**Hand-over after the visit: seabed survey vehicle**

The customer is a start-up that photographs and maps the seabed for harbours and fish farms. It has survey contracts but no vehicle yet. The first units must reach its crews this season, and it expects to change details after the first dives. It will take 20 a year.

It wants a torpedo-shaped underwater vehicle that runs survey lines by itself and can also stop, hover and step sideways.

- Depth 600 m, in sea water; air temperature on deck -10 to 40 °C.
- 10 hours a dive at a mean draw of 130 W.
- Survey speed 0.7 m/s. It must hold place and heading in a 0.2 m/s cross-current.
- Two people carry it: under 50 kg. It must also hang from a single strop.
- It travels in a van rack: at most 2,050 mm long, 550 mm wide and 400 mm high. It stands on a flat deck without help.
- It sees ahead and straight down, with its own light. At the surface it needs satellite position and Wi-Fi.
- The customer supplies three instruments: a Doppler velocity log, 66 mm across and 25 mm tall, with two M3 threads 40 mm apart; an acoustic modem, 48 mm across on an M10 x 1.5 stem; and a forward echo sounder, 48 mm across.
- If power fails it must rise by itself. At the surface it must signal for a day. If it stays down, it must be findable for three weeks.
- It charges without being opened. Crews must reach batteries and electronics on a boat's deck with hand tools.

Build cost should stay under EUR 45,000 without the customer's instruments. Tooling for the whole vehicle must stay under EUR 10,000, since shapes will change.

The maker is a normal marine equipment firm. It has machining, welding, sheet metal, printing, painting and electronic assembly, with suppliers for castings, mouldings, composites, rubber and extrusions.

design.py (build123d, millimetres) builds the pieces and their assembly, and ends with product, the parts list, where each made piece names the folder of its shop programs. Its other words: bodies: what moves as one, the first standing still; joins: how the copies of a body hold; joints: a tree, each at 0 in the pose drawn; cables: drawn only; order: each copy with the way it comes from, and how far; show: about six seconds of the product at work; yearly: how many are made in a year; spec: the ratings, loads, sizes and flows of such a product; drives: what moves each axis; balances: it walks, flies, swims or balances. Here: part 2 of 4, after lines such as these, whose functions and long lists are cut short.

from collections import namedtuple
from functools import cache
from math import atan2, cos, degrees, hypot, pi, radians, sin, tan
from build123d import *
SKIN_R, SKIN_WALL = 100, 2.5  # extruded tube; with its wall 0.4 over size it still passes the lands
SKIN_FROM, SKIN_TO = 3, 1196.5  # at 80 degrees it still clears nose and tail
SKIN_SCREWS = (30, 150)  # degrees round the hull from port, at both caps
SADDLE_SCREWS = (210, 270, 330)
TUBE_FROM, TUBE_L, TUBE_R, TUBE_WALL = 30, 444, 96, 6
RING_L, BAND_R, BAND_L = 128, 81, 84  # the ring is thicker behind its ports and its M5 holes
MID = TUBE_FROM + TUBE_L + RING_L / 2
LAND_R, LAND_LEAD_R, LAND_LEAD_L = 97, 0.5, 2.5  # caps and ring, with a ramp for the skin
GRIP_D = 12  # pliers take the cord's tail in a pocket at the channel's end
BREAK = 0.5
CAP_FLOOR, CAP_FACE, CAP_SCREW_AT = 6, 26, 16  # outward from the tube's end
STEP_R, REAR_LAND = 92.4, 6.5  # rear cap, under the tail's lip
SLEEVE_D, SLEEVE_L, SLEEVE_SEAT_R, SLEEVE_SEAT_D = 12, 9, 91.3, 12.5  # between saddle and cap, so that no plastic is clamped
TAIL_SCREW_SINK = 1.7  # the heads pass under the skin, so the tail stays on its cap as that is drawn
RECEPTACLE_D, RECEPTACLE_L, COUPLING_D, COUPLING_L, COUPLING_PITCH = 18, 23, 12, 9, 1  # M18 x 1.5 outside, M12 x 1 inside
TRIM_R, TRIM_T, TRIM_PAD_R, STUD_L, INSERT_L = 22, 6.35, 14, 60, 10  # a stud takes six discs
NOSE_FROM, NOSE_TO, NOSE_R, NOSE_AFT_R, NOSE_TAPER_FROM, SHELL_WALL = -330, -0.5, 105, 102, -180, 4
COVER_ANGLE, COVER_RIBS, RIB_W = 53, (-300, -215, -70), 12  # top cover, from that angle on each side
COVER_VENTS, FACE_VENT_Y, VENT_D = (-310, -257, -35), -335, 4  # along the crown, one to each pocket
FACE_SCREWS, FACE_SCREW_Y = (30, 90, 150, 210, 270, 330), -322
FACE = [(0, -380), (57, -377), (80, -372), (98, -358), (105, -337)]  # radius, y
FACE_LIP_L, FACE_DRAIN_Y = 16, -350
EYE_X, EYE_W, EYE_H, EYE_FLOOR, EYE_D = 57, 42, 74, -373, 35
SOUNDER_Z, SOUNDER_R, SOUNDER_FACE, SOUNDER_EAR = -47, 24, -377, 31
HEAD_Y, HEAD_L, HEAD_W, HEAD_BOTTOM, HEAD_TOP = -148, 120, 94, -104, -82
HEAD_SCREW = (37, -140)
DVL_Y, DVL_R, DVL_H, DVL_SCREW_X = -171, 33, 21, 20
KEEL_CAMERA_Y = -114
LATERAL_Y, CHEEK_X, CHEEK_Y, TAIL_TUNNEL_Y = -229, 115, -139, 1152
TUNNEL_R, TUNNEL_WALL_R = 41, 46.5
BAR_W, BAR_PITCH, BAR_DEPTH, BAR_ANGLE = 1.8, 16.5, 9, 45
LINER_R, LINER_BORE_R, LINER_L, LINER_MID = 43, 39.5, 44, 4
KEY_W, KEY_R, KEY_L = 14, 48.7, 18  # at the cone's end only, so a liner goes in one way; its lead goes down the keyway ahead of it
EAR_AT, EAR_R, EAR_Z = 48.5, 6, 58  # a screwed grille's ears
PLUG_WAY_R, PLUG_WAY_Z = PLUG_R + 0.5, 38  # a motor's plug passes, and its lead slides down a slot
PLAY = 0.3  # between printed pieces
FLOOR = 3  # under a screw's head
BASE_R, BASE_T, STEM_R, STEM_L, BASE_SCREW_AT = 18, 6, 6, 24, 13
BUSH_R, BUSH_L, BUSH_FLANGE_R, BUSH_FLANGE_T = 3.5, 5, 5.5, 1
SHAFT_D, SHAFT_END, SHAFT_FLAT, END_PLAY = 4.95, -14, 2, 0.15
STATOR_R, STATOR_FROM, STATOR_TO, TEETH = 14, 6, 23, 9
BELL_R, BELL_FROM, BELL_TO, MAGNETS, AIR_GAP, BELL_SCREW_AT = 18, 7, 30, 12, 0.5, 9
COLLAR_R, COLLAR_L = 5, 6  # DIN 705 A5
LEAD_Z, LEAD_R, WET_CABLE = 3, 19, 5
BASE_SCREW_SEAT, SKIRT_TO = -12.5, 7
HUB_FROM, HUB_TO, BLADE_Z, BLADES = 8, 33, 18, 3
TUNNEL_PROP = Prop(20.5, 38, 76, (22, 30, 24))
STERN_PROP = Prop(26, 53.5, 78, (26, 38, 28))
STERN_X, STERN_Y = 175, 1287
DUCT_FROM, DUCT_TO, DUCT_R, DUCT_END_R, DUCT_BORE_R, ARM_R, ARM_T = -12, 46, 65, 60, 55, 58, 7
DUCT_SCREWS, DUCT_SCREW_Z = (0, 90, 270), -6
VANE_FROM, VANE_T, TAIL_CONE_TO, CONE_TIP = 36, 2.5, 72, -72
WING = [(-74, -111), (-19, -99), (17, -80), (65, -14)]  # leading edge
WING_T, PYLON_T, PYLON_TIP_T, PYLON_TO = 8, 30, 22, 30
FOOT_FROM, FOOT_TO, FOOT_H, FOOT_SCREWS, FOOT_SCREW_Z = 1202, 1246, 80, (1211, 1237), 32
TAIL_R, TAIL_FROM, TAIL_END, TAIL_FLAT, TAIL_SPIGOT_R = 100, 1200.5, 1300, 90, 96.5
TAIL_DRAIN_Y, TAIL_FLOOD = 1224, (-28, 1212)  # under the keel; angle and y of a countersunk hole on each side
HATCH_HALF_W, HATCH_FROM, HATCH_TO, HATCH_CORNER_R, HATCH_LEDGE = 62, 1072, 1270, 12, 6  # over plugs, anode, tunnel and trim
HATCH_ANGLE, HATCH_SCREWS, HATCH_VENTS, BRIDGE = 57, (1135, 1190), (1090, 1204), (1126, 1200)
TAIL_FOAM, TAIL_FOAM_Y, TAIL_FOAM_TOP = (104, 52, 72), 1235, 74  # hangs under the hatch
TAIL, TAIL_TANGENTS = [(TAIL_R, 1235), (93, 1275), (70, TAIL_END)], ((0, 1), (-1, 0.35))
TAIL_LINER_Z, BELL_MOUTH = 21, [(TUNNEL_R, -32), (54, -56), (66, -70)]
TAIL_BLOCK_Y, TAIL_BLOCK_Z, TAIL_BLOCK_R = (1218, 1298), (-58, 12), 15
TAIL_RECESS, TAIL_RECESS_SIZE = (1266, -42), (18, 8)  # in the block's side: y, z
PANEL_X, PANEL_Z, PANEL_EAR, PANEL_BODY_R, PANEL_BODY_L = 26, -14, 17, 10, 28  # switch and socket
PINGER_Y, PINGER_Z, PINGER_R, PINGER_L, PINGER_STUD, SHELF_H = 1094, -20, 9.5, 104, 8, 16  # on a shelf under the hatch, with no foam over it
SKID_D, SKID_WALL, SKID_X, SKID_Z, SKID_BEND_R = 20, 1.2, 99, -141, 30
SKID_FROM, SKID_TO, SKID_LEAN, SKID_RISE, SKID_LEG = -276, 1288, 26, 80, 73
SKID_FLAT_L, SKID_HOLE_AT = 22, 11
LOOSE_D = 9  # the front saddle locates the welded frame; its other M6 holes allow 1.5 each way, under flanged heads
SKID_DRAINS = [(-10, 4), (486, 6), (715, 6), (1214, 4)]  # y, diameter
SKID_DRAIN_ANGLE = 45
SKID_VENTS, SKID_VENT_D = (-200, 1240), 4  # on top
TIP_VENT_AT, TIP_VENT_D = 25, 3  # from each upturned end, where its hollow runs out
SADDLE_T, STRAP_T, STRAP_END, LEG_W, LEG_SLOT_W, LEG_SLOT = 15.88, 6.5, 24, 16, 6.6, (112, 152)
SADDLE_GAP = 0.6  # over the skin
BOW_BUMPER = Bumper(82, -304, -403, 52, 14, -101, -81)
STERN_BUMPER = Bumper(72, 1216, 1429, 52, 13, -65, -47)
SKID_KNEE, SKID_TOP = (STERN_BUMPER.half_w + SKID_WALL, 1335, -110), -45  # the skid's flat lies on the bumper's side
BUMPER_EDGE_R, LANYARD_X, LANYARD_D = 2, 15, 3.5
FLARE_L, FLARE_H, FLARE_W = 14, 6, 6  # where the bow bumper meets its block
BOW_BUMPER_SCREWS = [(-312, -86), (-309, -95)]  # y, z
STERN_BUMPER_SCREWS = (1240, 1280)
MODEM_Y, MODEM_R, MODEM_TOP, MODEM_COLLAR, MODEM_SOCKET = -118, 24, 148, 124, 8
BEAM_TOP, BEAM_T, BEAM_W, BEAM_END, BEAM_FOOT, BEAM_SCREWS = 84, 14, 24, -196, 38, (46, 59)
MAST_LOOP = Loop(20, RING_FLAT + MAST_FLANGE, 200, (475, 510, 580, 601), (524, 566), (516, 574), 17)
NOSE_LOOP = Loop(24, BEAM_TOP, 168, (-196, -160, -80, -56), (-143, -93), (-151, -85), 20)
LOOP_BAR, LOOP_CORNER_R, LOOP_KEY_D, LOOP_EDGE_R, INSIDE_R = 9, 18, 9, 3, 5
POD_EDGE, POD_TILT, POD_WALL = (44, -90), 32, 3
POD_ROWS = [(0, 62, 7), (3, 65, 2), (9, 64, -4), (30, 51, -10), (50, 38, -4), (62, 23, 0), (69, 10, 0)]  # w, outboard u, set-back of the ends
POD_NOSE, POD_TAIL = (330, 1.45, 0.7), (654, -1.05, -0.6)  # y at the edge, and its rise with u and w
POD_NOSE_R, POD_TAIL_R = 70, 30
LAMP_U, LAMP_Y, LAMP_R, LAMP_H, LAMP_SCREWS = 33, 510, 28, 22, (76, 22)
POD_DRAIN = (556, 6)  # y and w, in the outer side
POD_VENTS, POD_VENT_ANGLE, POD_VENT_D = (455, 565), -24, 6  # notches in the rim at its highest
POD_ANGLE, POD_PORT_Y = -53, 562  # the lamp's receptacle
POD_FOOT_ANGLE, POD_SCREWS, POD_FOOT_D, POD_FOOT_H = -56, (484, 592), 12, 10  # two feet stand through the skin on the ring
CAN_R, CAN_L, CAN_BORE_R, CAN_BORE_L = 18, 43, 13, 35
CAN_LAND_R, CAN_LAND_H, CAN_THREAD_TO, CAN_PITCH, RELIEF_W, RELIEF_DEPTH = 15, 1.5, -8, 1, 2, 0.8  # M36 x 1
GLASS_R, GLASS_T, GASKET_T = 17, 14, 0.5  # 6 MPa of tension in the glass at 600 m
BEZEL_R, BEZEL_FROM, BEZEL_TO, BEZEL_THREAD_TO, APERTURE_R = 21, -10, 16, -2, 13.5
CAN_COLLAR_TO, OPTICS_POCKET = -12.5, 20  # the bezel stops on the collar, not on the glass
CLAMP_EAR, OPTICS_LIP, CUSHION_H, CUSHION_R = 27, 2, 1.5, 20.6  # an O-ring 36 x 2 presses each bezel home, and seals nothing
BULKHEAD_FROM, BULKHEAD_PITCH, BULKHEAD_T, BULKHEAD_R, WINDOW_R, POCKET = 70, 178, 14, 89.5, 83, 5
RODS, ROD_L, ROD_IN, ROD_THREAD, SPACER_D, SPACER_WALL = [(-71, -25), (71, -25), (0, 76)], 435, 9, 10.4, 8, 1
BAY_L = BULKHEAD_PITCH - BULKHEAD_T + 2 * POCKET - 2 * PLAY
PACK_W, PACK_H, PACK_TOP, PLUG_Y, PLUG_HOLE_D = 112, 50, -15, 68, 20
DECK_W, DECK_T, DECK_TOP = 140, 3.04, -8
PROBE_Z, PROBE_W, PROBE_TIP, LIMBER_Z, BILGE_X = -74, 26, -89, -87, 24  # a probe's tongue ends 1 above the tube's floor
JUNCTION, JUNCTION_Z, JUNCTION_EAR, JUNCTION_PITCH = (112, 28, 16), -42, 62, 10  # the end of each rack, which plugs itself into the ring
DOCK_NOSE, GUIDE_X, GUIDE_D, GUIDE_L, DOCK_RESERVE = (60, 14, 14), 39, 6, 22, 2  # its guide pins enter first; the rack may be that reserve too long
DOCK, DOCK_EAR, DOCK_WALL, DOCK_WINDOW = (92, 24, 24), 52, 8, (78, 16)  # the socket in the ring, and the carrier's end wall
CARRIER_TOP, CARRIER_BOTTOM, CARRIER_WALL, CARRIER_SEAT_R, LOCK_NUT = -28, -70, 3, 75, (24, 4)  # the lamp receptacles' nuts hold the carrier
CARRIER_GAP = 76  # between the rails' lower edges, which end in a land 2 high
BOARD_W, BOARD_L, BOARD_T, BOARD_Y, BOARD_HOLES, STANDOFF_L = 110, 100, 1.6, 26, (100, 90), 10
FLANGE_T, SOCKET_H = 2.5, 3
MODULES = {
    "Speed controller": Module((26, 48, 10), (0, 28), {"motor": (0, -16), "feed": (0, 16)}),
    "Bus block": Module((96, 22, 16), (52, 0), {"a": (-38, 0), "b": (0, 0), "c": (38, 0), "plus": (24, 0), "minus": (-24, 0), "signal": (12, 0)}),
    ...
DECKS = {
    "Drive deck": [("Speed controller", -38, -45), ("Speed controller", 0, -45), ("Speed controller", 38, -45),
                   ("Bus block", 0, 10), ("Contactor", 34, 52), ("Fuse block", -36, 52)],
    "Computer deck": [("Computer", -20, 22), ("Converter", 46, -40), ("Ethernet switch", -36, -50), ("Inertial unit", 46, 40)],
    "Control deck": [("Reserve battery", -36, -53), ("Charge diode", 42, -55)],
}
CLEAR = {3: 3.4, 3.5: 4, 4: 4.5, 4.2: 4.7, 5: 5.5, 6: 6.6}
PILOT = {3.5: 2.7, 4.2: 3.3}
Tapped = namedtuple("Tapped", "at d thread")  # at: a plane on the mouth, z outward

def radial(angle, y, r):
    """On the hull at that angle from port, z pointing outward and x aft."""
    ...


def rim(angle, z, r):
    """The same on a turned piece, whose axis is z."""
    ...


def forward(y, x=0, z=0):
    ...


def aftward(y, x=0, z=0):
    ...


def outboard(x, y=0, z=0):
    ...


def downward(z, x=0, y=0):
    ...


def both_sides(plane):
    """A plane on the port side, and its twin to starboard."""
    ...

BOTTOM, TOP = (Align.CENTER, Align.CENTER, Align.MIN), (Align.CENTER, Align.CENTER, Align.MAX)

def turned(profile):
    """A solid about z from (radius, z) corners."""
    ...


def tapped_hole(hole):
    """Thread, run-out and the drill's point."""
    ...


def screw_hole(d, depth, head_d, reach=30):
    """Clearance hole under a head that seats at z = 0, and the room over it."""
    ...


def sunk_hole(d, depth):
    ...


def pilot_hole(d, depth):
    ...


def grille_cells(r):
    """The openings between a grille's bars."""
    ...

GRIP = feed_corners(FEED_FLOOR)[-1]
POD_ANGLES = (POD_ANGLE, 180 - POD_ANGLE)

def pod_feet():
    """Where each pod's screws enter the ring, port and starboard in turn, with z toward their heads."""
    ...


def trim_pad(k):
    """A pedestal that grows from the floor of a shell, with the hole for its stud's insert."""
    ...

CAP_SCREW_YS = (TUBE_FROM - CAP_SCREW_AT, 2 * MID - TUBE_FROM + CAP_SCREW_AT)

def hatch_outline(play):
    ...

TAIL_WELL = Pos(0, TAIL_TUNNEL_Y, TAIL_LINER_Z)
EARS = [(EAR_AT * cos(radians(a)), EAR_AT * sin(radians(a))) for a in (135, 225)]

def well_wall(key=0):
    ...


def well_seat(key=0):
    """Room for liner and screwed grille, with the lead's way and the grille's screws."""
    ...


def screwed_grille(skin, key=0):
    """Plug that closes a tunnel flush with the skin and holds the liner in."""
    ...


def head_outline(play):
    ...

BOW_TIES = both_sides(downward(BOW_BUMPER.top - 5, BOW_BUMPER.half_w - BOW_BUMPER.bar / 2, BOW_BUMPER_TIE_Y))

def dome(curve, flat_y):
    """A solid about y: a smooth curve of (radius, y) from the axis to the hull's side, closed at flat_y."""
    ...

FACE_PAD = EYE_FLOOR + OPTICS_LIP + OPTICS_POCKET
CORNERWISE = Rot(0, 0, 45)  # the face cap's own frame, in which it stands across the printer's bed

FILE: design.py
def face_cap():
    lip_r = NOSE_R - SHELL_WALL - PLAY
    inside = [(r * (1 - (SHELL_WALL + 4) / NOSE_R), y + SHELL_WALL + 1) for r, y in FACE]
    eyes = [forward(0, x) for x in (EYE_X, -EYE_X)]
    with BuildPart() as room:
        add(dome(inside, NOSE_FROM + FACE_LIP_L + 1))
        with BuildSketch(forward(FACE_PAD)):  # pads that carry camera, lamp and echo sounder
            with Locations((EYE_X, 0), (-EYE_X, 0)):
                SlotOverall(EYE_H + 6, EYE_W + 8, rotation=90)
            with Locations((0, SOUNDER_Z)):
                Circle(SOUNDER_R + 4)
                SlotOverall(2 * SOUNDER_EAR + 12, 12)
        extrude(amount=40, mode=Mode.SUBTRACT)
        with Locations(*[radial(a, FACE_SCREW_Y, lip_r) for a in FACE_SCREWS]):
            Cylinder(6, 11, align=TOP, mode=Mode.SUBTRACT)
    with BuildPart() as cap:
        add(dome(FACE, NOSE_FROM))
        with Locations(aftward(NOSE_FROM)):
            Cylinder(lip_r, FACE_LIP_L, align=BOTTOM)
        chamfer(cap.edges().group_by(Axis.Y)[-1], 1)
        add(room.part, mode=Mode.SUBTRACT)
        for eye in eyes:
            with BuildSketch(eye.offset(-EYE_FLOOR)):
                SlotOverall(EYE_H, EYE_W, rotation=90)
            extrude(amount=10, taper=-20, mode=Mode.SUBTRACT)
            with Locations(eye.offset(-FACE_PAD)):
                Cylinder(EYE_D / 2, 40, align=BOTTOM, mode=Mode.SUBTRACT)
                Cylinder(BEZEL_R + PLAY, OPTICS_POCKET, align=BOTTOM, mode=Mode.SUBTRACT)
        with Locations(forward(FACE_PAD, 0, SOUNDER_Z)):
            Cylinder(SOUNDER_R + PLAY, 40, align=BOTTOM, mode=Mode.SUBTRACT)
        pilots = [(x, z) for x in (EYE_X, -EYE_X) for z in (CLAMP_EAR, -CLAMP_EAR)] + [(x, SOUNDER_Z) for x in (SOUNDER_EAR, -SOUNDER_EAR)]
        add([aftward(FACE_PAD, x, z) * pilot_hole(3.5, 12) for x, z in pilots], mode=Mode.SUBTRACT)
        with Locations(*[radial(a, FACE_SCREW_Y, lip_r) for a in FACE_SCREWS]):
            Cylinder(2.5, 24, mode=Mode.SUBTRACT)
        with Locations(downward(-NOSE_R, 0, FACE_DRAIN_Y)):
            Cylinder(3, 30, mode=Mode.SUBTRACT)
        with Locations((0, FACE_VENT_Y, NOSE_R)):
            Cylinder(VENT_D / 2, 30, mode=Mode.SUBTRACT)
    return cap.part


def make_face_cap():
    with BuildPart() as cap:
        add(CORNERWISE * face_cap())
    return cap.part


def make_sensor_head():
    """Black plate under the nose that carries the velocity log and the downward camera."""
    with BuildPart() as head:
        extrude(Pos(0, 0, HEAD_BOTTOM) * head_outline(0), amount=HEAD_TOP - HEAD_BOTTOM)
        chamfer(head.edges().group_by(Axis.Z)[0], 2)
        with Locations((0, DVL_Y, HEAD_TOP - FLOOR)):
            Cylinder(DVL_R + PLAY, 30, align=TOP, mode=Mode.SUBTRACT)
            Cylinder(PLUG_WAY_R, 10, mode=Mode.SUBTRACT)
            with GridLocations(2 * DVL_SCREW_X, 0, 2, 1):
                Cylinder(CLEAR[3] / 2, 10, mode=Mode.SUBTRACT)
        with Locations((0, KEEL_CAMERA_Y, HEAD_TOP)):
            Cylinder(BEZEL_R + PLAY, OPTICS_POCKET, align=TOP, mode=Mode.SUBTRACT)
            Cylinder(EYE_D / 2, 30, align=TOP, mode=Mode.SUBTRACT)
            with GridLocations(2 * CLAMP_EAR, 0, 2, 1):
                add(pilot_hole(3.5, 12), mode=Mode.SUBTRACT)
        add([at * screw_hole(4.2, 8, 9) for at in both_sides(downward(HEAD_TOP - 5, *HEAD_SCREW))], mode=Mode.SUBTRACT)
    return head.part


def beam_holes():
    return [Tapped(Plane((0, y, BEAM_TOP)), 5, BEAM_T + 2) for y in NOSE_LOOP.screws] + [Tapped(Plane((0, MODEM_Y, BEAM_TOP)), 10, BEAM_T + 3)]


def beam_profile():
    """Carries the nose loop's load back to the front cap."""
    face = TUBE_FROM - CAP_FACE
    with BuildSketch() as profile:
        Polygon((BEAM_END, BEAM_TOP - BEAM_T), (face - BEAM_T, BEAM_TOP - BEAM_T), (face - BEAM_T, BEAM_FOOT), (face, BEAM_FOOT),
                (face, BEAM_TOP), (BEAM_END, BEAM_TOP), align=None)
        fillet(profile.vertices().sort_by_distance((face - BEAM_T, BEAM_TOP - BEAM_T))[0], INSIDE_R)
        fillet([v for v in profile.vertices() if v.X == BEAM_END or v.Y == BEAM_FOOT or v.Y == BEAM_TOP], 2)
    return profile.sketch


def make_bow_beam():
    with BuildPart() as beam:
        extrude(outboard(0) * beam_profile(), amount=BEAM_W / 2, both=True)
        add([tapped_hole(hole) for hole in beam_holes()], mode=Mode.SUBTRACT)
        with Locations(*[forward(0, 0, z) for z in BEAM_SCREWS]):
            Cylinder(CLEAR[6] / 2, 2 * BEAM_T, mode=Mode.SUBTRACT)
    return beam.part


# ---------------------------------------------------------------- tail

REAR_FACE = 2 * MID - TUBE_FROM + CAP_FACE
TAIL_SEATS = [radial(a, CAP_SCREW_YS[1], TAIL_SPIGOT_R - TAIL_SCREW_SINK) for a in SKIN_SCREWS]


def tail_body():
    lip = REAR_FACE - CAP_FACE + REAR_LAND + PLAY
    with BuildPart() as body:
        with BuildSketch():
            with BuildLine():
                Spline(*TAIL, tangents=TAIL_TANGENTS)
                Polyline(TAIL[-1], (0, TAIL_END), (0, lip), (TAIL_SPIGOT_R - 1.5, lip), (TAIL_SPIGOT_R, lip + 2.5), (TAIL_SPIGOT_R, TAIL_FROM), (TAIL_R, TAIL_FROM), TAIL[0])
            make_face()
        revolve(axis=Axis.Y)
    return body.part


def hatch_envelope(sink):
    """The hull's outside from the rear cap to the end face, lowered by so much."""
    curve = [(r - sink, y) for r, y in TAIL]
    with BuildPart() as body:
        with BuildSketch():
            with BuildLine():
                Spline(*curve, tangents=TAIL_TANGENTS)
                Polyline(curve[-1], (0, TAIL_END), (0, REAR_FACE - CAP_FACE), (TAIL_R - sink, REAR_FACE - CAP_FACE), curve[0])
            make_face()
        revolve(axis=Axis.Y)
    return body.part


def over_ledge(play):
    """The room above the hatch's underside."""
    with BuildPart() as room:
        extrude(hatch_outline(play), amount=TAIL_R + 5)
        add(hatch_envelope(TAIL_R - TAIL_SPIGOT_R), mode=Mode.SUBTRACT)
    return room.part


def hatch_seats(r):
    return [radial(a, y, r) for a in (HATCH_ANGLE, 180 - HATCH_ANGLE) for y in HATCH_SCREWS]


def hatch_windows():
    """One ahead of the tunnel and one behind it; a bridge between them steadies the tunnel's top."""
    with BuildSketch() as windows:
        add(hatch_outline(-HATCH_LEDGE))
        with Locations((0, sum(BRIDGE) / 2)):
            Rectangle(2 * TAIL_R, BRIDGE[1] - BRIDGE[0], mode=Mode.SUBTRACT)
        with Locations((0, TAIL_TUNNEL_Y)):
            Circle(TUNNEL_WALL_R + 0.5, mode=Mode.SUBTRACT)
            with Locations(*EARS):
                Circle(EAR_R + 3.5, mode=Mode.SUBTRACT)
    return windows.sketch


def make_tail_hatch():
    """Flush with skin and tail, with two ribs for its foam."""
    with BuildPart() as hatch:
        add(over_ledge(0))
        with BuildSketch(Plane.XY.offset(TAIL_FOAM_TOP)):
            with Locations((0, TAIL_FOAM_Y)), GridLocations(60, 0, 2, 1):
                Rectangle(RIB_W, TAIL_FOAM[1] - 6)
        extrude(amount=TAIL_R - TAIL_FOAM_TOP)
        add(hatch_envelope(0), mode=Mode.INTERSECT)
        with Locations((0, TAIL_TUNNEL_Y)):
            Hole(TUNNEL_R)
        with Locations(*[(0, y) for y in HATCH_VENTS]):
            Hole(2.5)
        add([at * sunk_hole(4, 6) for at in hatch_seats(TAIL_R)], mode=Mode.SUBTRACT)
    return hatch.part


def make_tail_foam():
    with BuildPart() as foam:
        with Locations((0, TAIL_FOAM_Y, TAIL_FOAM_TOP)):
            Box(*TAIL_FOAM, align=TOP)
    return foam.part


def bell_mouth(wall):
    return Pos(0, TAIL_TUNNEL_Y, 0) * turned([(0, BELL_MOUTH[0][1] + wall), *((r + wall, z + wall) for r, z in BELL_MOUTH), (BELL_MOUTH[-1][0] + wall, -120), (0, -120)])


def tail_room():
    bore = STEP_R + 0.2
    curve = [(bore, TAIL[0][1]), (86, 1274), (68, TAIL_END - SHELL_WALL)]
    with BuildPart() as room:
        with BuildSketch():
            with BuildLine():
                Spline(*curve, tangents=((0, 1), (-1, 0.5)))
                Polyline(curve[-1], (0, curve[-1][1]), (0, REAR_FACE - CAP_FACE), (bore, REAR_FACE - CAP_FACE), (bore, REAR_FACE),
                         (bore - 4, REAR_FACE), (bore - 4, REAR_FACE + 4), (bore, REAR_FACE + 8), curve[0])
            make_face()
        revolve(axis=Axis.Y)
        add([TAIL_WELL * well_wall(), bell_mouth(3.5), trim_pad(2)], mode=Mode.SUBTRACT)
        with Locations(*hatch_seats(TAIL_SPIGOT_R)):
            Cylinder(6, 11, align=TOP, mode=Mode.SUBTRACT)
        with BuildSketch(Plane.XY.offset(PINGER_Z)):  # the pinger's shelf grows from the tunnel's wall
            with Locations((0, PINGER_Y + PINGER_R)):
                SlotCenterToCenter(2 * PINGER_R, 2 * PINGER_R, rotation=90)
        extrude(amount=-SHELF_H, mode=Mode.SUBTRACT)
        with BuildSketch(aftward(TAIL_FROM - 3.5)):  # solid under the wings and over the bumper's arms
            for side in (1, -1):
                Polygon(*[(side * x, z) for x, z in ((54, -100), (110, -100), (110, 100), (75, 100), (75, -29), (54, -29))][::side], align=None)
        extrude(amount=110, mode=Mode.SUBTRACT)
        with BuildSketch(forward(TAIL_END, 0, PANEL_Z)):
            with GridLocations(2 * PANEL_X, 0, 2, 1):
                SlotOverall(2 * PANEL_EAR + 14, 2 * PANEL_BODY_R + 8, rotation=90)
        extrude(amount=12, mode=Mode.SUBTRACT)
    return room.part


def stern_bumper_seats():
    bumper = STERN_BUMPER
    return [at for y in STERN_BUMPER_SCREWS for at in both_sides(downward(bumper.bottom, bumper.half_w - bumper.bar / 2, y))]


def wing_seats():
    return [outboard(TAIL_FLAT + 4, y, z) for y in FOOT_SCREWS for z in (FOOT_SCREW_Z, -FOOT_SCREW_Z)]


def make_tail_shell():
    bumper, (block_from, block_to), (block_low, block_high) = STERN_BUMPER, TAIL_BLOCK_Y, TAIL_BLOCK_Z
    bars = BELL_MOUTH[0][1]
    with BuildPart() as tail:
        add(tail_body())
        with BuildSketch(Plane.XY.offset(block_low)):
            with Locations((0, (block_from + block_to) / 2)):
                RectangleRounded(2 * TAIL_FLAT, block_to - block_from, TAIL_BLOCK_R)
        extrude(amount=block_high - block_low)
        with Locations(*both_sides(outboard(TAIL_FLAT, TAIL_FROM))):
            Box(120, 120, 20, align=(Align.MIN, Align.CENTER, Align.MIN), mode=Mode.SUBTRACT)
        with BuildSketch(*both_sides(outboard(TAIL_FLAT, *TAIL_RECESS))):
            SlotOverall(*TAIL_RECESS_SIZE, rotation=90)
        extrude(amount=-FLOOR, mode=Mode.SUBTRACT)
        add(tail_room(), mode=Mode.SUBTRACT)
        # Ledge, windows and inserts of the hatch
        add(Pos(0, TAIL_FROM) * Box(3 * TAIL_R, TAIL_R, 3 * TAIL_R, align=(Align.CENTER, Align.MIN, Align.CENTER), mode=Mode.PRIVATE) & over_ledge(PLAY), mode=Mode.SUBTRACT)
        extrude(Pos(0, 0, TAIL_R / 2) * hatch_windows(), amount=TAIL_R, mode=Mode.SUBTRACT)
        with Locations(*hatch_seats(TAIL_SPIGOT_R)):
            Cylinder(2.5, 24, mode=Mode.SUBTRACT)
        # Tunnel, with its lower grille above the bell mouth
        add([TAIL_WELL * well_seat(), bell_mouth(0)], mode=Mode.SUBTRACT)
        with Locations((0, TAIL_TUNNEL_Y, bars + BAR_DEPTH)):
            Cylinder(TUNNEL_R, 40, align=BOTTOM, mode=Mode.SUBTRACT)
        extrude(Pos(0, TAIL_TUNNEL_Y, bars) * grille_cells(TUNNEL_R), amount=BAR_DEPTH, mode=Mode.SUBTRACT)
        # Channels for the bumper's arms
        with Locations(*both_sides(downward(bumper.top, bumper.half_w - bumper.bar / 2, (bumper.arm_y + TAIL_END + 10) / 2))):
            Box(bumper.bar + 2 * PLAY, TAIL_END + 10 - bumper.arm_y + 2 * PLAY, 60, align=BOTTOM, mode=Mode.SUBTRACT)
        add([at.offset(bumper.bottom - bumper.top) * pilot_hole(4.2, 16) for at in stern_bumper_seats()], mode=Mode.SUBTRACT)
        # Wings and their leads
        add([at.offset(-4) * pilot_hole(4.2, 16) for seat in wing_seats() for at in both_sides(seat)], mode=Mode.SUBTRACT)
        with Locations(*both_sides(outboard(TAIL_FLAT, STERN_Y))):
            Cylinder(PLUG_WAY_R, 30, align=TOP, mode=Mode.SUBTRACT)
        # Switch, socket and flooding holes in the end face
        with Locations(aftward(TAIL_END, 0, PANEL_Z)), GridLocations(2 * PANEL_X, 0, 2, 1):
            Cylinder(PANEL_BODY_R + PLAY, 14, align=TOP, mode=Mode.SUBTRACT)
            with GridLocations(0, 2 * PANEL_EAR, 1, 2):
                add(pilot_hole(3.5, 13), mode=Mode.SUBTRACT)
        with Locations(aftward(TAIL_END)), GridLocations(0, 112, 1, 2):
            Cylinder(6, 12, mode=Mode.SUBTRACT)
        with Locations(downward(-TAIL_R, 0, TAIL_DRAIN_Y)):
            Cylinder(2.5, 30, mode=Mode.SUBTRACT)
        add([at * sunk_hole(4, 45) for at in both_sides(radial(*TAIL_FLOOD, TAIL_R))], mode=Mode.SUBTRACT)
        for angles, d in ((SKIN_SCREWS, CLEAR[4]), (SADDLE_SCREWS, SLEEVE_SEAT_D)):
            with Locations(*[radial(a, CAP_SCREW_YS[1], TAIL_SPIGOT_R) for a in angles]):
                Cylinder(d / 2, 12, mode=Mode.SUBTRACT)
        add([at * screw_hole(4, 1, 8.6, 6) for at in TAIL_SEATS], mode=Mode.SUBTRACT)
        # Notch over the cord's pocket, and the pinger's insert
        with Locations((-GRIP.X, REAR_FACE - CAP_FACE + GRIP.Z, GRIP.Y)):
            Cylinder(GRIP_D / 2 + 2, 2 * TUBE_WALL, align=BOTTOM, mode=Mode.SUBTRACT)
        with Locations((0, PINGER_Y, PINGER_Z)):
            Cylinder(3.5, INSERT_L + 2, align=TOP, mode=Mode.SUBTRACT)
    return tail.part


def make_tail_grille():
    return screwed_grille(TAIL_WELL.inverse() * tail_body())


# ---------------------------------------------------------------- thrusters

def make_motor_base():
    with BuildPart() as base:
        add(turned([(BUSH_R + 0.3, -BASE_T), (BASE_R - BREAK, -BASE_T), (BASE_R, BREAK - BASE_T), (BASE_R, 0), (STEM_R, 0),
                    (STEM_R, STEM_L - 0.3), (STEM_R - 0.3, STEM_L), (BUSH_R + 0.3, STEM_L), (BUSH_R, STEM_L - 0.3), (BUSH_R, 0.3 - BASE_T)]))
        with GridLocations(0, 2 * BASE_SCREW_AT, 1, 2):
            Cylinder(1.5, BASE_T, align=TOP, mode=Mode.SUBTRACT)
    return base.part


def make_bush():
    """Flange on z = 0, sleeve below it."""
    sleeve, bore, tight = BUSH_FLANGE_T - BUSH_L, 2.51, BUSH_R + 0.015
    return turned([(bore, sleeve), (BUSH_R - 0.3, sleeve), (tight, sleeve + 0.5), (tight, 0),
                   (BUSH_FLANGE_R, 0), (BUSH_FLANGE_R, BUSH_FLANGE_T), (bore, BUSH_FLANGE_T)])


def make_stator():
    with BuildPart() as stator:
        with BuildSketch(Plane.XY.offset(STATOR_FROM)):
            Circle(STATOR_R)
            with PolarLocations(STATOR_R, TEETH):
                Rectangle(10, 1.6, mode=Mode.SUBTRACT)
        extrude(amount=STATOR_TO - STATOR_FROM)
        Cylinder(BASE_R - 1, STATOR_FROM, align=BOTTOM)
        with Locations((0, 0, LEAD_Z)):
            Box(LEAD_R, 7, STATOR_FROM, align=(Align.MAX, Align.CENTER, Align.CENTER))
        Hole(STEM_R + 0.03)
    return stator.part


def make_rotor():
    floor, ring = STEM_L + BUSH_FLANGE_T + END_PLAY, BELL_R - 1.5
    with BuildPart() as rotor:
        add(turned([(0, SHAFT_END), (SHAFT_D / 2 - 0.4, SHAFT_END), (SHAFT_D / 2, SHAFT_END + 0.4), (SHAFT_D / 2, floor), (ring, floor),
                    (ring, BELL_FROM), (BELL_R, BELL_FROM), (BELL_R, BELL_TO - BREAK), (BELL_R - BREAK, BELL_TO), (0, BELL_TO)]))
        with BuildSketch(Plane.XY.offset(BELL_FROM)):
            with PolarLocations(STATOR_R + AIR_GAP, MAGNETS):
                Rectangle(2.2, 6, align=(Align.MIN, Align.CENTER))
        extrude(amount=STATOR_TO - BELL_FROM)
        with Locations((SHAFT_FLAT, 0, SHAFT_END)):
            Box(2, 6, COLLAR_L, align=(Align.MIN, Align.CENTER, Align.MIN), mode=Mode.SUBTRACT)
        with Locations((0, 0, BELL_TO)), GridLocations(2 * BELL_SCREW_AT, 0, 2, 1):
            Cylinder(1.5, BELL_TO - floor, align=TOP, mode=Mode.SUBTRACT)
    return rotor.part


def make_shaft_collar():
    with BuildPart() as collar:
        Cylinder(COLLAR_R, COLLAR_L)
        Hole(2.5)
        with Locations(outboard(0)):
            Cylinder(1.5, COLLAR_R, align=BOTTOM, mode=Mode.SUBTRACT)
    return collar.part


def propeller(prop):
    """Right-handed, with a hub that slides over the rotor."""
    radii = (prop.hub_r - 4, (prop.hub_r + prop.tip_r) / 2, prop.tip_r + 0.5)
    with BuildPart() as blade:
        for r, chord, thick in zip(radii, prop.chords, (3.2, 2.4, 1.8)):
            with BuildSketch(outboard(r, 0, BLADE_Z)):
                SlotOverall(chord, thick, rotation=degrees(atan2(prop.pitch, 2 * pi * r)))
        loft()
        Cylinder(prop.tip_r, 4 * HUB_TO, mode=Mode.INTERSECT)
    with BuildPart() as part:
        with Locations((0, 0, HUB_FROM)):
            Cylinder(prop.hub_r, HUB_TO - HUB_FROM, align=BOTTOM)
        fillet(part.edges().group_by(Axis.Z)[-1], 2)
        with PolarLocations(0, BLADES):
            add(blade.part)
        add(turned([(0, 0), (BELL_R + 0.8, 0), (BELL_R + 0.8, HUB_FROM), (BELL_R + 0.2, HUB_FROM + 0.6), (BELL_R + 0.2, BELL_TO), (0, BELL_TO)]), mode=Mode.SUBTRACT)
        with GridLocations(2 * BELL_SCREW_AT, 0, 2, 1):
            Hole(CLEAR[3] / 2)
    return part.part


@cache
def make_right_tunnel_propeller():
    return propeller(TUNNEL_PROP)


def make_left_tunnel_propeller():
    return mirror(make_right_tunnel_propeller(), Plane.XZ)


@cache
def make_right_stern_propeller():
    return propeller(STERN_PROP)


def make_left_stern_propeller():
    return mirror(make_right_stern_propeller(), Plane.XZ)


def cone(r, tip, shoulder, end):
    """A streamlined cone from its tip to full radius at the shoulder, and on straight to its end."""
    with BuildPart() as part:
        with BuildSketch(Plane.XZ):
            with BuildLine():
                Spline((0, tip), (r, shoulder), tangents=((1, 0), (0, 1 if shoulder > tip else -1)), tangent_scalars=(0.7, 1.3))
                Polyline((r, shoulder), (r, end), (0, end), (0, tip))
            make_face()
        revolve(axis=Axis.Z)
    return part.part


def motor_seat():
    """In a cone: pilot for the base, room for the collar, a slot for the lead, and the two screws."""
    with BuildPart() as seat:
        add(turned([(0, SHAFT_END - 2), (7.5, SHAFT_END - 2), (7.5, -BASE_T), (BASE_R + 0.2, -BASE_T), (BASE_R + 0.2, SKIRT_TO - 0.6),
                    (BASE_R + 0.8, SKIRT_TO), (BASE_R + 0.8, HUB_FROM), (0, HUB_FROM)]))
        with Locations((0, 0, -PLAY)):
            Box(30, 8, HUB_FROM + PLAY, align=(Align.MAX, Align.CENTER, Align.MIN))
        with Locations(downward(BASE_SCREW_SEAT)), GridLocations(0, 2 * BASE_SCREW_AT, 1, 2):
            add(screw_hole(3, 8, 6.4, 70))
    return seat.part


def arms(inner, outer, thick, turn):
    """Four swept arms of a rounded section."""
    with BuildPart() as arm:
        for r, chord in ((inner, 18), (outer + 1, 11)):
            with BuildSketch(outboard(r, 0, -0.5 - chord / 2)):
                SlotOverall(chord, thick, rotation=90)
        loft()
        Cylinder(outer, 60, mode=Mode.INTERSECT)
    return [Rot(0, 0, turn + 90 * k) * arm.part for k in range(4)]


def make_tunnel_liner():
    with BuildPart() as liner:
        with Locations((0, 0, LINER_MID)):
            Cylinder(LINER_R, LINER_L)
        with Locations((0, 0, LINER_MID - LINER_L / 2)):
            Box(KEY_R, KEY_W, KEY_L, align=(Align.MAX, Align.CENTER, Align.MIN))
        chamfer(liner.edges().group_by(Axis.Z)[0] + liner.edges().group_by(Axis.Z)[-1], 0.6)
        Hole(LINER_BORE_R)
        add(arms(14, LINER_BORE_R + 1, 3.5, 45))
        add(cone(TUNNEL_PROP.hub_r, -32, -10, SKIRT_TO))
        add(motor_seat(), mode=Mode.SUBTRACT)
        with BuildSketch(outboard(-LINER_BORE_R + 2, 0, LEAD_Z + LINER_L / 2)):  # the lead slides down it as the motor goes in
            SlotCenterToCenter(LINER_L, WET_CABLE + 0.6, rotation=90)
        extrude(amount=-12, mode=Mode.SUBTRACT)
    return liner.part


def duct_seats():
    return [rim(a, DUCT_SCREW_Z, ARM_R + PLAY + FLOOR) for a in DUCT_SCREWS]

def make_wing():
    """Swept wing with the motor's cone and the four arms that carry the duct; the same piece on both sides."""
    root, edge = TAIL_FLAT - STERN_X, DUCT_FROM - PLAY
    with BuildPart() as plate:
        with BuildSketch(Plane.XZ) as plan:
            Polygon(*WING, (WING[-1][0], edge), (WING[0][0], edge), align=None)
            fillet(plan.vertices().sort_by(Axis.Y)[1:3], 40)
        extrude(amount=WING_T / 2, both=True)
        leading = [e for e in plate.edges().filter_by(Plane.XZ) if WING[0][0] + 1 < e.center().X < WING[-1][0] - 1 and e.center().Z < edge - 1]
        fillet(leading, WING_T / 2 - 1)
    with BuildPart() as pylon:
        for x, front, thick in ((root, FOOT_FROM + 1 - STERN_Y, PYLON_T), (-DUCT_R - 0.5, FOOT_FROM + 1 - STERN_Y, PYLON_TIP_T)):
            with BuildSketch(outboard(x, 0, (front + PYLON_TO) / 2)):
                SlotOverall(PYLON_TO - front, thick, rotation=90)
        loft()
    with BuildPart() as wing:
        with BuildSketch(Plane.XY.offset(FOOT_FROM - STERN_Y)):
            with Locations((-STERN_X, 0)):
                Circle(TAIL_R + 3)
            with Locations((root, 0)):
                Rectangle(20, FOOT_H, align=(Align.MIN, Align.CENTER), mode=Mode.INTERSECT)
        extrude(amount=FOOT_TO - FOOT_FROM)
        add([plate.part, pylon.part, cone(STERN_PROP.hub_r + 1, CONE_TIP, -26, SKIRT_TO), *arms(20, ARM_R, ARM_T, 0)])
        add(motor_seat(), mode=Mode.SUBTRACT)
        add([at.offset(-FLOOR - PLAY) * pilot_hole(3.5, 12) for at in duct_seats()], mode=Mode.SUBTRACT)
        add([STERN[0].inverse() * (at * screw_hole(4.2, 6, 9, 8)) for at in wing_seats()], mode=Mode.SUBTRACT)
        with Locations(outboard(root, 0, LEAD_Z)):
            Cylinder(PLUG_WAY_R, 25, align=BOTTOM, mode=Mode.SUBTRACT)
    return wing.part


def make_duct():
    seat = ARM_R + PLAY
    with BuildPart() as duct:
        with BuildSketch(Plane.XZ):
            with BuildLine():
                Polyline((DUCT_END_R, DUCT_TO), (DUCT_END_R - 2, DUCT_TO), (DUCT_BORE_R, VANE_FROM - 4), (DUCT_BORE_R, HUB_FROM),
                         (DUCT_BORE_R + 1.5, -0.5), (seat, -0.5), (seat, DUCT_FROM + 3))
                RadiusArc((seat, DUCT_FROM + 3), (seat + 3, DUCT_FROM), -3)
                Line((seat + 3, DUCT_FROM), (DUCT_R - 3, DUCT_FROM))
                RadiusArc((DUCT_R - 3, DUCT_FROM), (DUCT_R, DUCT_FROM + 3), -3)
                TangentArc((DUCT_R, DUCT_FROM + 3), (DUCT_END_R, DUCT_TO), tangent=(0, 1))
            make_face()
        revolve(axis=Axis.Z)
        with BuildSketch(Plane.XY.offset(VANE_FROM)):
            with PolarLocations(0, 2, 45, 180):
                Rectangle(2 * DUCT_END_R - 3, VANE_T)
        extrude(amount=DUCT_TO - VANE_FROM - 1)
        add(cone(STERN_PROP.hub_r, TAIL_CONE_TO, VANE_FROM + 4, VANE_FROM))
        add([at * screw_hole(3.5, 4, 7.2) for at in duct_seats()], mode=Mode.SUBTRACT)
        with BuildSketch(outboard(-DUCT_BORE_R + 2, 0, DUCT_FROM)):  # it draws off past the motor's lead
            SlotCenterToCenter(2 * (LEAD_Z - DUCT_FROM), WET_CABLE + 1.4, rotation=90)
        extrude(amount=-20, mode=Mode.SUBTRACT)
    return duct.part


# ---------------------------------------------------------------- skids, bumpers, loops

def skid_corners():
    """The port skid's centre line, from bow to stern."""
    lean, rise = radians(SKID_LEAN), radians(SKID_RISE)
    heel = Vector(SKID_X, SKID_FROM, SKID_Z)
    leg = Vector(-sin(lean) * sin(rise), -cos(rise), cos(lean) * sin(rise))
    return [heel + leg * SKID_LEG, heel, Vector(SKID_X, SKID_TO, SKID_Z), Vector(SKID_KNEE), Vector(*SKID_KNEE[:2], SKID_TOP)]


def skid_eyes():
    """Middles of the bolt holes in the flattened ends: x toward the tip, z toward the screw's head."""
    corners, lean = skid_corners(), radians(SKID_LEAN)
    ends = [(corners[0], corners[1], (-cos(lean), 0, -sin(lean))), (corners[-1], corners[-2], (1, 0, 0))]
    return [Plane(tip - (tip - knee).normalized() * SKID_HOLE_AT, tip - knee, head) for tip, knee, head in ends]


def skid_drains():
    out = Vector(sin(radians(SKID_DRAIN_ANGLE)), 0, -cos(radians(SKID_DRAIN_ANGLE)))
    vents = [(Plane((SKID_X, y, SKID_Z + SKID_D / 2)), SKID_VENT_D) for y in SKID_VENTS]
    return vents + [(Plane(Vector(SKID_X, y, SKID_Z) + out * SKID_D / 2, (0, 1, 0), out), d) for y, d in SKID_DRAINS]


def skid_body(wall):
    """The bent tube as a solid, with its ends pressed flat; with a wall, the room inside it."""
    corners, eyes = skid_corners(), skid_eyes()
    wide, shut = pi * (SKID_D - SKID_WALL) / 2 + SKID_WALL, SKID_HOLE_AT - SKID_FLAT_L
    round_again = shut - 1.2 * SKID_D
    starts = [eye.origin + eye.x_dir * round_again for eye in eyes]
    with BuildPart() as end:
        with BuildSketch(outboard(round_again - 1)):
            SlotOverall(SKID_D - 2 * wall + 0.2, SKID_D - 2 * wall + 0.1)
        with BuildSketch(outboard(shut - wall / 2)):
            flat = SlotOverall(wide - 2.2 * wall, 2 * SKID_WALL - 1.8 * wall)
        loft(ruled=True)
        if not wall:
            extrude(outboard(shut) * flat, amount=SKID_FLAT_L)
            Hole(LOOSE_D / 2)
    with BuildPart() as body:
        with BuildLine() as path:
            FilletPolyline(starts[0], *corners[1:-1], starts[1], radius=SKID_BEND_R)
        with BuildSketch(Plane(starts[0], z_dir=eyes[0].x_dir)):
            Circle(SKID_D / 2 - wall)
        sweep(path=path.wire())
        add([eye * end.part for eye in eyes])
    return body.part


@cache
def make_port_skid():
    with BuildPart() as skid:
        add(skid_body(0))
        add(skid_body(SKID_WALL), mode=Mode.SUBTRACT)
        for at, d in skid_drains():
            with Locations(at):
                Cylinder(d / 2, SKID_D / 2, mode=Mode.SUBTRACT)
        with Locations(*skid_eyes()), Locations((SKID_HOLE_AT - TIP_VENT_AT, 0)):
            Cylinder(TIP_VENT_D / 2, SKID_D, mode=Mode.SUBTRACT)
    return skid.part


def make_starboard_skid():
    return mirror(make_port_skid(), Plane.YZ)


def saddle_profile():
    """A strap round the belly with two slotted legs, coped to the skids."""
    leg, turn = hypot(SKID_X, SKID_Z), degrees(atan2(SKID_Z, SKID_X))
    far = 3 * SKIN_R
    legs = [Rot(0, 0, turn), Rot(0, 0, 180 - turn)]
    with BuildSketch() as profile:
        Circle(SKIN_R + STRAP_T)
        Polygon((0, 0), (-far, -far * tan(radians(STRAP_END))), (-far, -far), (far, -far), (far, -far * tan(radians(STRAP_END))), align=None, mode=Mode.INTERSECT)
        with Locations(*[at * Pos(SKIN_R - 5, 0) for at in legs]):
            Rectangle(leg - SKIN_R + 5 - 6.6, LEG_W, align=(Align.MIN, Align.CENTER))
        with BuildSketch(mode=Mode.SUBTRACT):  # clear of the skin, with a flat for each sleeve
            Circle(SKIN_R + SADDLE_GAP)
            with Locations(*[Rot(0, 0, a) * Pos(SLEEVE_SEAT_R + SLEEVE_L, 0) for a in SADDLE_SCREWS]):
                Rectangle(STRAP_T, 2 * SLEEVE_D, align=(Align.MIN, Align.CENTER), mode=Mode.SUBTRACT)
        fillet([v for v in profile.vertices() if abs(hypot(v.X, v.Y) - SKIN_R - STRAP_T) < 0.1 and v.Y < -SKIN_R / 2], 8)
        with Locations(*[at * Pos(leg, 0) for at in legs]):
            Circle(SKID_D / 2, mode=Mode.SUBTRACT)
        with Locations(*[at * Pos(sum(LEG_SLOT) / 2, 0) for at in legs]):
            SlotOverall(LEG_SLOT[1] - LEG_SLOT[0], LEG_SLOT_W, mode=Mode.SUBTRACT)
    return profile.sketch


def saddle_seats():
    return [rim(a, 0, SKIN_R + STRAP_T) for a in SADDLE_SCREWS]


def make_saddle():
    with BuildPart() as saddle:
        extrude(saddle_profile(), amount=SADDLE_T / 2, both=True)
        add([at * sunk_hole(6, 2 * STRAP_T) for at in saddle_seats()], mode=Mode.SUBTRACT)
    return saddle.part


def make_rear_saddle():
    with BuildPart() as saddle:
        extrude(saddle_profile(), amount=SADDLE_T / 2, both=True)
        with Locations(*saddle_seats()):
            Cylinder(LOOSE_D / 2, 4 * STRAP_T, mode=Mode.SUBTRACT)
    return saddle.part


def bumper_profile(bumper):
    reach = abs(bumper.end_y - bumper.arm_y)
    with BuildSketch() as profile:
        with Locations((0, bumper.arm_y)):
            RectangleRounded(2 * bumper.half_w, 2 * reach, bumper.corner_r)
            RectangleRounded(2 * (bumper.half_w - bumper.bar), 2 * (reach - bumper.bar), bumper.corner_r - bumper.bar, mode=Mode.SUBTRACT)
        with Locations((0, (bumper.arm_y + bumper.end_y) / 2)):
            Rectangle(3 * bumper.half_w, reach, mode=Mode.INTERSECT)
    return profile.sketch


def bumper_bar(bumper):
    with BuildPart() as bar:
        extrude(Pos(0, 0, bumper.bottom) * bumper_profile(bumper), amount=bumper.top - bumper.bottom)
        fillet(bar.edges().filter_by(Plane.XY), BUMPER_EDGE_R)
    return bar.part


def make_bow_bumper():
    with BuildPart() as bumper:
        add(bumper_bar(BOW_BUMPER))
        for side in (1, -1):
            with BuildSketch(outboard(side * (BOW_BUMPER.half_w - BUMPER_EDGE_R - FLARE_W / 2), NOSE_FROM - PLAY, BOW_BUMPER.top)):
                Polygon((-FLARE_L, 0), (0, 0), (0, FLARE_H), align=None)
            extrude(amount=FLARE_W / 2, both=True)
        add([at * pilot_hole(3.5, 12) for y, z in BOW_BUMPER_SCREWS for at in both_sides(outboard(BOW_BUMPER.half_w, y, z))], mode=Mode.SUBTRACT)
        add([at * screw_hole(4.2, 6, 8.6) for at in BOW_TIES], mode=Mode.SUBTRACT)
    return bumper.part


def stern_bumper_holes():
    """Tapped holes for the skids, and plain ones with their diameters."""
    bumper = STERN_BUMPER
    lanyard = both_sides(aftward(bumper.end_y, LANYARD_X, (bumper.top + bumper.bottom) / 2))
    tapped = [Tapped(at, 6, bumper.bar + 3) for at in both_sides(skid_eyes()[1].offset(-SKID_WALL))]
    return tapped, [(at, CLEAR[4.2]) for at in stern_bumper_seats()] + [(at, LANYARD_D) for at in lanyard]


def make_stern_bumper():
    """Also the aft carrying handle; the forward grips are the skids."""
    tapped, plain = stern_bumper_holes()
    with BuildPart() as bumper:
        add(bumper_bar(STERN_BUMPER))
        add([tapped_hole(hole) for hole in tapped], mode=Mode.SUBTRACT)
        for at, d in plain:
            with Locations(at):
                Cylinder(d / 2, 4 * STERN_BUMPER.bar, mode=Mode.SUBTRACT)
    return bumper.part


def loop_profile(loop):
    """A guard with two feet that turn inward. It takes a strop or a small shackle, and has no room for a hand or a hook."""
    toe, front, back, heel = loop.ys
    with BuildSketch() as profile:
        Polygon((toe, loop.base), (heel, loop.base), (back, loop.top), (front, loop.top), align=None)
        fillet(profile.vertices().group_by(Axis.Y)[-1], LOOP_CORNER_R)
        with BuildSketch(mode=Mode.SUBTRACT) as hand:
            add(offset(profile.face(), -LOOP_BAR, mode=Mode.PRIVATE))
            with Locations((toe, loop.base + loop.foot)):
                Rectangle(heel - toe, loop.top, align=Align.MIN, mode=Mode.INTERSECT)
            fillet(hand.vertices().group_by(Axis.Y)[0], INSIDE_R)
        with Locations((loop.gap[0], loop.base)):
            Rectangle(loop.gap[1] - loop.gap[0], loop.foot + 1, align=Align.MIN, mode=Mode.SUBTRACT)
    return profile.sketch


def loop_handle(loop):
    with BuildPart() as handle:
        extrude(outboard(0) * loop_profile(loop), amount=loop.width / 2, both=True)
        fillet(handle.edges().filter_by(Plane.YZ), LOOP_EDGE_R)
        with Locations(*[(0, y, loop.base + loop.foot) for y in loop.screws]):
            Cylinder(CLEAR[5] / 2, loop.foot, align=TOP, mode=Mode.SUBTRACT)
            Cylinder(LOOP_KEY_D / 2, loop.top, align=BOTTOM, mode=Mode.SUBTRACT)  # way for the key
    return handle.part


def make_mast_loop():
    return loop_handle(MAST_LOOP)


def make_nose_loop():
    return loop_handle(NOSE_LOOP)


# ---------------------------------------------------------------- lamp pods

POD = Plane((POD_EDGE[0], 0, POD_EDGE[1]), (cos(radians(POD_TILT)), 0, -sin(radians(POD_TILT))), (sin(radians(POD_TILT)), 0, cos(radians(POD_TILT))))
LAMP = Plane(POD.from_local_coords((LAMP_U, LAMP_Y, 0)), (0, 1, 0), -POD.z_dir)


def pod_body(wall):
    rows = [(wall, POD_ROWS[1][1] - 2, POD_ROWS[1][2] + 1), *POD_ROWS[2:]] if wall else POD_ROWS
    with BuildPart() as body:
        for w, out, back in rows:
            out -= 1.6 * wall
            end = lambda rule, u, inward: (u, rule[0] + rule[1] * u + rule[2] * w + inward * (2.2 * wall + back))
            with BuildSketch(POD.offset(w)) as row:
                Polygon(end(POD_NOSE, -50, 1), end(POD_NOSE, out, 1), end(POD_TAIL, out, -1), end(POD_TAIL, -50, -1), align=None)
                nose, tail = row.vertices().group_by(Axis.X)[-1].sort_by(Axis.Y)
                fillet(nose, POD_NOSE_R)
                fillet(row.vertices().sort_by_distance(tail)[0], POD_TAIL_R)
        loft()
    return body.part


def pod_seats():
    return [at.offset(POD_FOOT_H) for at in pod_feet()]


@cache
def make_port_pod():
    with BuildPart() as room:
        add(pod_body(POD_WALL))
        with Locations(*pod_seats()[::2]):
            Cylinder(7, 80, mode=Mode.SUBTRACT)
        with Locations(LAMP), GridLocations(*LAMP_SCREWS, 2, 2):
            Cylinder(4.5, 12, align=TOP, mode=Mode.SUBTRACT)
    with BuildPart() as pod:
        add(pod_body(0))
        add(room.part, mode=Mode.SUBTRACT)
        with Locations(forward(MID)):
            Cylinder(SKIN_R, SKIN_TO, mode=Mode.SUBTRACT)
        with Locations(*[radial(POD_FOOT_ANGLE, y, LAND_R) for y in POD_SCREWS]):
            Cylinder(POD_FOOT_D / 2, 2 * SKIN_WALL, align=BOTTOM)
        add([at * screw_hole(4, 12, 8.4, 90) for at in pod_seats()[::2]], mode=Mode.SUBTRACT)
        with Locations(*[radial(POD_VENT_ANGLE, y, SKIN_R + 1).location * Rot(90, 0, 0) for y in POD_VENTS]):
            Cylinder(POD_VENT_D / 2, 24, mode=Mode.SUBTRACT)
        with Locations(POD.location * outboard(POD_ROWS[0][1], *POD_DRAIN).location):
            Cylinder(2, 30, mode=Mode.SUBTRACT)
        with Locations(LAMP):
            Cylinder(12, 12, mode=Mode.SUBTRACT)
            with GridLocations(*LAMP_SCREWS, 2, 2):
                add(pilot_hole(3.5, 13), mode=Mode.SUBTRACT)
    return pod.part


def make_starboard_pod():
    return mirror(make_port_pod(), Plane.YZ)


# ---------------------------------------------------------------- cameras and bow lamp

def make_optics_housing():
    land, root = -GASKET_T, CAN_R - RELIEF_DEPTH
    return turned([(CAN_BORE_R + 0.2, land), (CAN_LAND_R, land), (CAN_LAND_R, -CAN_LAND_H), (CAN_R - 0.7, -CAN_LAND_H), (CAN_R, -CAN_LAND_H - 0.7),
                   (CAN_R, CAN_THREAD_TO), (root, CAN_THREAD_TO), (root, BEZEL_FROM), (BEZEL_R, BEZEL_FROM), (BEZEL_R, CAN_COLLAR_TO), (CAN_R, CAN_COLLAR_TO),
                   (CAN_R, BREAK - CAN_L), (CAN_R - BREAK, -CAN_L), (5, -CAN_L), (5, -CAN_BORE_L), (CAN_BORE_R, -CAN_BORE_L), (CAN_BORE_R, land - 0.2)])


def make_bezel():
    pocket, relief = GLASS_R + 0.15, BEZEL_THREAD_TO + RELIEF_W
    return turned([(APERTURE_R, GLASS_T), (APERTURE_R, BEZEL_TO - 1), (APERTURE_R + 1, BEZEL_TO), (BEZEL_R - BREAK, BEZEL_TO), (BEZEL_R, BEZEL_TO - BREAK),
                   (BEZEL_R, BEZEL_FROM + BREAK), (BEZEL_R - BREAK, BEZEL_FROM), (CAN_R, BEZEL_FROM), (CAN_R, BEZEL_THREAD_TO),
                   (CAN_R + 0.2, BEZEL_THREAD_TO), (CAN_R + 0.2, relief), (pocket, relief), (pocket, GLASS_T)])


def make_clamp_ring():
    """Its two legs stand on the pad, beside the bezel."""
    with BuildPart() as ring:
        with BuildSketch():
            Circle(BEZEL_R + 1)
            SlotOverall(2 * CLAMP_EAR + 10, 10)
            Circle(CAN_R + PLAY, mode=Mode.SUBTRACT)
        extrude(amount=FLOOR + CUSHION_H)
        Cylinder(CUSHION_R, CUSHION_H, align=BOTTOM, mode=Mode.SUBTRACT)
        with GridLocations(2 * CLAMP_EAR, 0, 2, 1):
            Cylinder(4.5, BEZEL_TO - CAN_COLLAR_TO - OPTICS_POCKET, align=TOP)
            Hole(CLEAR[3.5] / 2)
    return ring.part


def make_window():
    return turned([(0, 0), (GLASS_R, 0), (GLASS_R, GLASS_T - BREAK), (GLASS_R - BREAK, GLASS_T), (0, GLASS_T)])


def optics_insert(front):
    """A module that fills the housing, with room for its plug behind."""
    r, back = CAN_BORE_R - 0.1, -CAN_BORE_L
    return turned([*front, (r, -0.2), (r, back), (r - 4, back), (r - 4, back + 8), (0, back + 8)])


def make_camera_module():
    return optics_insert([(0, -1), (4, -1.5), (7, -3), (7, -0.2), (8.5, -0.2), (8.5, -6), (11, -6), (11, -0.2)])


def make_led_module():
    return optics_insert([(0, -6), (3, -8), (4, -10), (12, -0.2)])


# ---------------------------------------------------------------- racks

def make_bulkhead():
    """Pockets in both faces take the ends of a pack and a deck."""
    with BuildPart() as bulkhead:
        Cylinder(BULKHEAD_R, BULKHEAD_T)
        chamfer(bulkhead.edges().filter_by(GeomType.CIRCLE), 1)
        with BuildSketch():
            Circle(WINDOW_R)
            with Locations((0, DECK_TOP + 3)):
                Rectangle(2 * WINDOW_R, WINDOW_R + 10, align=(Align.CENTER, Align.MIN), mode=Mode.INTERSECT)
            with Locations(RODS[-1]), Locations((0, 7)):
                SlotCenterToCenter(14, 14, rotation=90, mode=Mode.SUBTRACT)
        extrude(amount=BULKHEAD_T, both=True, mode=Mode.SUBTRACT)
        with BuildSketch(Plane.XY.offset(BULKHEAD_T / 2)) as pockets:
            with Locations((0, PACK_TOP - PACK_H / 2)):
                RectangleRounded(PACK_W + 2 * PLAY, PACK_H + 2 * PLAY, 6)
            with Locations((0, DECK_TOP - DECK_T / 2)):
                Rectangle(DECK_W + 2 * PLAY, DECK_T + 2 * PLAY)
        extrude(amount=-POCKET, mode=Mode.SUBTRACT)
        extrude(Pos(0, 0, -BULKHEAD_T / 2) * pockets.sketch_local, amount=POCKET, mode=Mode.SUBTRACT)
        with Locations((0, PACK_TOP - PACK_H / 2)):
            Box(PACK_W - 12, PACK_H - 12, BULKHEAD_T, mode=Mode.SUBTRACT)
        with Locations(*RODS):
            Hole(CLEAR[5] / 2)
        with Locations((0, PROBE_Z), (JUNCTION_EAR, JUNCTION_Z), (-JUNCTION_EAR, JUNCTION_Z)):
            Hole(PILOT[3.5] / 2)
        with BuildSketch():  # water passes along the bilge, and so does the probes' lead
            with Locations((0, LIMBER_Z)):
                Rectangle(BULKHEAD_R, 10, align=(Align.CENTER, Align.MAX))
            with Locations((BILGE_X, PROBE_Z - 10)):
                SlotCenterToCenter(20, 5, rotation=90)
        extrude(amount=BULKHEAD_T, both=True, mode=Mode.SUBTRACT)
    return bulkhead.part


RACK_END = BULKHEAD_FROM + 2 * BULKHEAD_PITCH + BULKHEAD_T
DOCK_BACK = RACK_END + JUNCTION[2] + DOCK_RESERVE + DOCK[2]
DOCKS = [forward(DOCK_BACK, 0, JUNCTION_Z), aftward(2 * MID - DOCK_BACK, 0, JUNCTION_Z)]
CARRIER_SEATS = [radial(a, POD_PORT_Y, CARRIER_SEAT_R) for a in POD_ANGLES]


def make_dock_carrier():
    """Two rails that lie in the ring, and a wall at each end for the socket that a rack plugs into."""
    r, length = BAND_R - 0.1, 2 * (MID - DOCK_BACK)
    with BuildPart() as body:
        with BuildSketch(forward(MID)):
            Circle(r)
            with Locations((0, CARRIER_TOP)):
                Rectangle(2 * r, CARRIER_TOP - CARRIER_BOTTOM, align=(Align.CENTER, Align.MAX), mode=Mode.INTERSECT)
        extrude(amount=length / 2, both=True)
    with BuildPart() as carrier:
        add(body.part)
        with Locations(forward(MID)):
            Cylinder(r - CARRIER_WALL, length - 2 * DOCK_WALL, mode=Mode.SUBTRACT)
            Box(CARRIER_GAP, 2 * r, length - 2 * DOCK_WALL, mode=Mode.SUBTRACT)
        with Locations(*CARRIER_SEATS):
            Cylinder(LOCK_NUT[0] / 2 + 2, BAND_R - CARRIER_SEAT_R, align=BOTTOM)
        with Locations(forward(MID)):
            Cylinder(r, length, mode=Mode.INTERSECT)
        with Locations(*CARRIER_SEATS):
            Cylinder(RECEPTACLE_D / 2 + PLAY, 20, mode=Mode.SUBTRACT)
        with BuildSketch(*DOCKS):
            RectangleRounded(*DOCK_WINDOW, 4)
            with GridLocations(2 * DOCK_EAR, 0, 2, 1):
                Circle(PILOT[3.5] / 2)
        extrude(amount=-DOCK_WALL, mode=Mode.SUBTRACT)
    return carrier.part


SHORT_SPACER, LONG_SPACER = BULKHEAD_FROM - TUBE_FROM + CAP_FLOOR, BULKHEAD_PITCH - BULKHEAD_T


def spacer(length):
    with BuildPart() as tube:
        Cylinder(SPACER_D / 2, length, align=BOTTOM)
        Hole(SPACER_D / 2 - SPACER_WALL)
    return tube.part


def make_short_spacer():
    return spacer(SHORT_SPACER)


def make_long_spacer():
    return spacer(LONG_SPACER)


def deck_screws(name):
    return [(x + s * MODULES[kind].ear[0], y + s * MODULES[kind].ear[1]) for kind, x, y in DECKS[name] for s in (1, -1)]


STANDOFFS = [(sx * BOARD_HOLES[0] / 2, BOARD_Y + sy * BOARD_HOLES[1] / 2) for sx in (1, -1) for sy in (1, -1)]
STANDOFF_D = 4.2


def deck_hole(name):
    """Over the pack's socket."""
    return 0, PLUG_Y if name == "Drive deck" else -PLUG_Y


def deck_outline(name):
    with BuildSketch() as outline:
        RectangleRounded(DECK_W, BAY_L, 3)
        with Locations(deck_hole(name)):
            Circle(PLUG_HOLE_D / 2, mode=Mode.SUBTRACT)
    return outline.sketch


def deck(name):
    with BuildPart() as plate:
        extrude(deck_outline(name), amount=-DECK_T)
        with Locations(*deck_screws(name)):
            Hole(1.5)
        if name == "Control deck":
            with Locations(*STANDOFFS):
                Hole(STANDOFF_D / 2)
    return plate.part


def make_drive_deck():
    return deck("Drive deck")


def make_computer_deck():
    return deck("Computer deck")


def make_control_deck():
    return deck("Control deck")


def make_controller_board():
    with BuildPart() as board:
        with BuildSketch():
            RectangleRounded(BOARD_W, BOARD_L, 3)
            with GridLocations(*BOARD_HOLES, 2, 2):
                Circle(1.6, mode=Mode.SUBTRACT)
        extrude(amount=BOARD_T)
    return board.part


# ---------------------------------------------------------------- bought units

def make_module(kind):
    """A cased unit with two ears, and its keyed sockets on top."""
    (w, l, h), ear, sockets = MODULES[kind]
    with BuildPart() as unit:
        with BuildSketch():
            RectangleRounded(w, l, 2)
        extrude(amount=h)
        with BuildSketch():
            SlotOverall(2 * max(ear) + 8, 9, rotation=90 if ear[1] else 0)
            with Locations(ear, (-ear[0], -ear[1])):
                Circle(CLEAR[3] / 2, mode=Mode.SUBTRACT)
        extrude(amount=FLANGE_T)
        with Locations(*[(x, y, h) for x, y in sockets.values()]):
            Box(9, 8, SOCKET_H, align=BOTTOM)
        if kind == "Computer":  # fins, and the fan's well
            with Locations((-10, 0, h)):
                Cylinder(20, 8, align=TOP, mode=Mode.SUBTRACT)
                with GridLocations(6, 0, 10, 1):
                    Box(3, 60, 14, align=TOP, mode=Mode.SUBTRACT)
    return unit.part


def make_battery_pack():
    with BuildPart() as pack:
        with BuildSketch(forward(0, 0, -PACK_H / 2)):
            RectangleRounded(PACK_W, PACK_H, 6)
        extrude(amount=BAY_L / 2, both=True)
        with Locations((0, PLUG_Y)):
            Box(11, 6, 2, align=BOTTOM)
    return pack.part


def make_grommet():
    """A flange above the deck and a tapered lip below it."""
    waist, bore, flange = PLUG_HOLE_D / 2, PLUG_HOLE_D / 2 - 3, 2.5
    return turned([(bore, flange), (waist + flange, flange), (waist + flange, 0), (waist, 0), (waist, -DECK_T), (waist + 0.8, -DECK_T),
                   (waist - 0.5, -DECK_T - flange), (bore, -DECK_T - flange)])


def make_leak_probe():
    """A socket at each end, and a tongue with its two contacts that hangs into the bilge."""
    with BuildPart() as probe:
        Box(PROBE_W, 9, FLOOR, align=BOTTOM)
        with GridLocations(PROBE_W - 8, 0, 2, 1):
            Box(8, 9, 6, align=BOTTOM)
        Box(10, PROBE_Z - PROBE_TIP, BOARD_T, align=(Align.CENTER, Align.MAX, Align.MIN))
        Hole(CLEAR[3.5] / 2)
    return probe.part
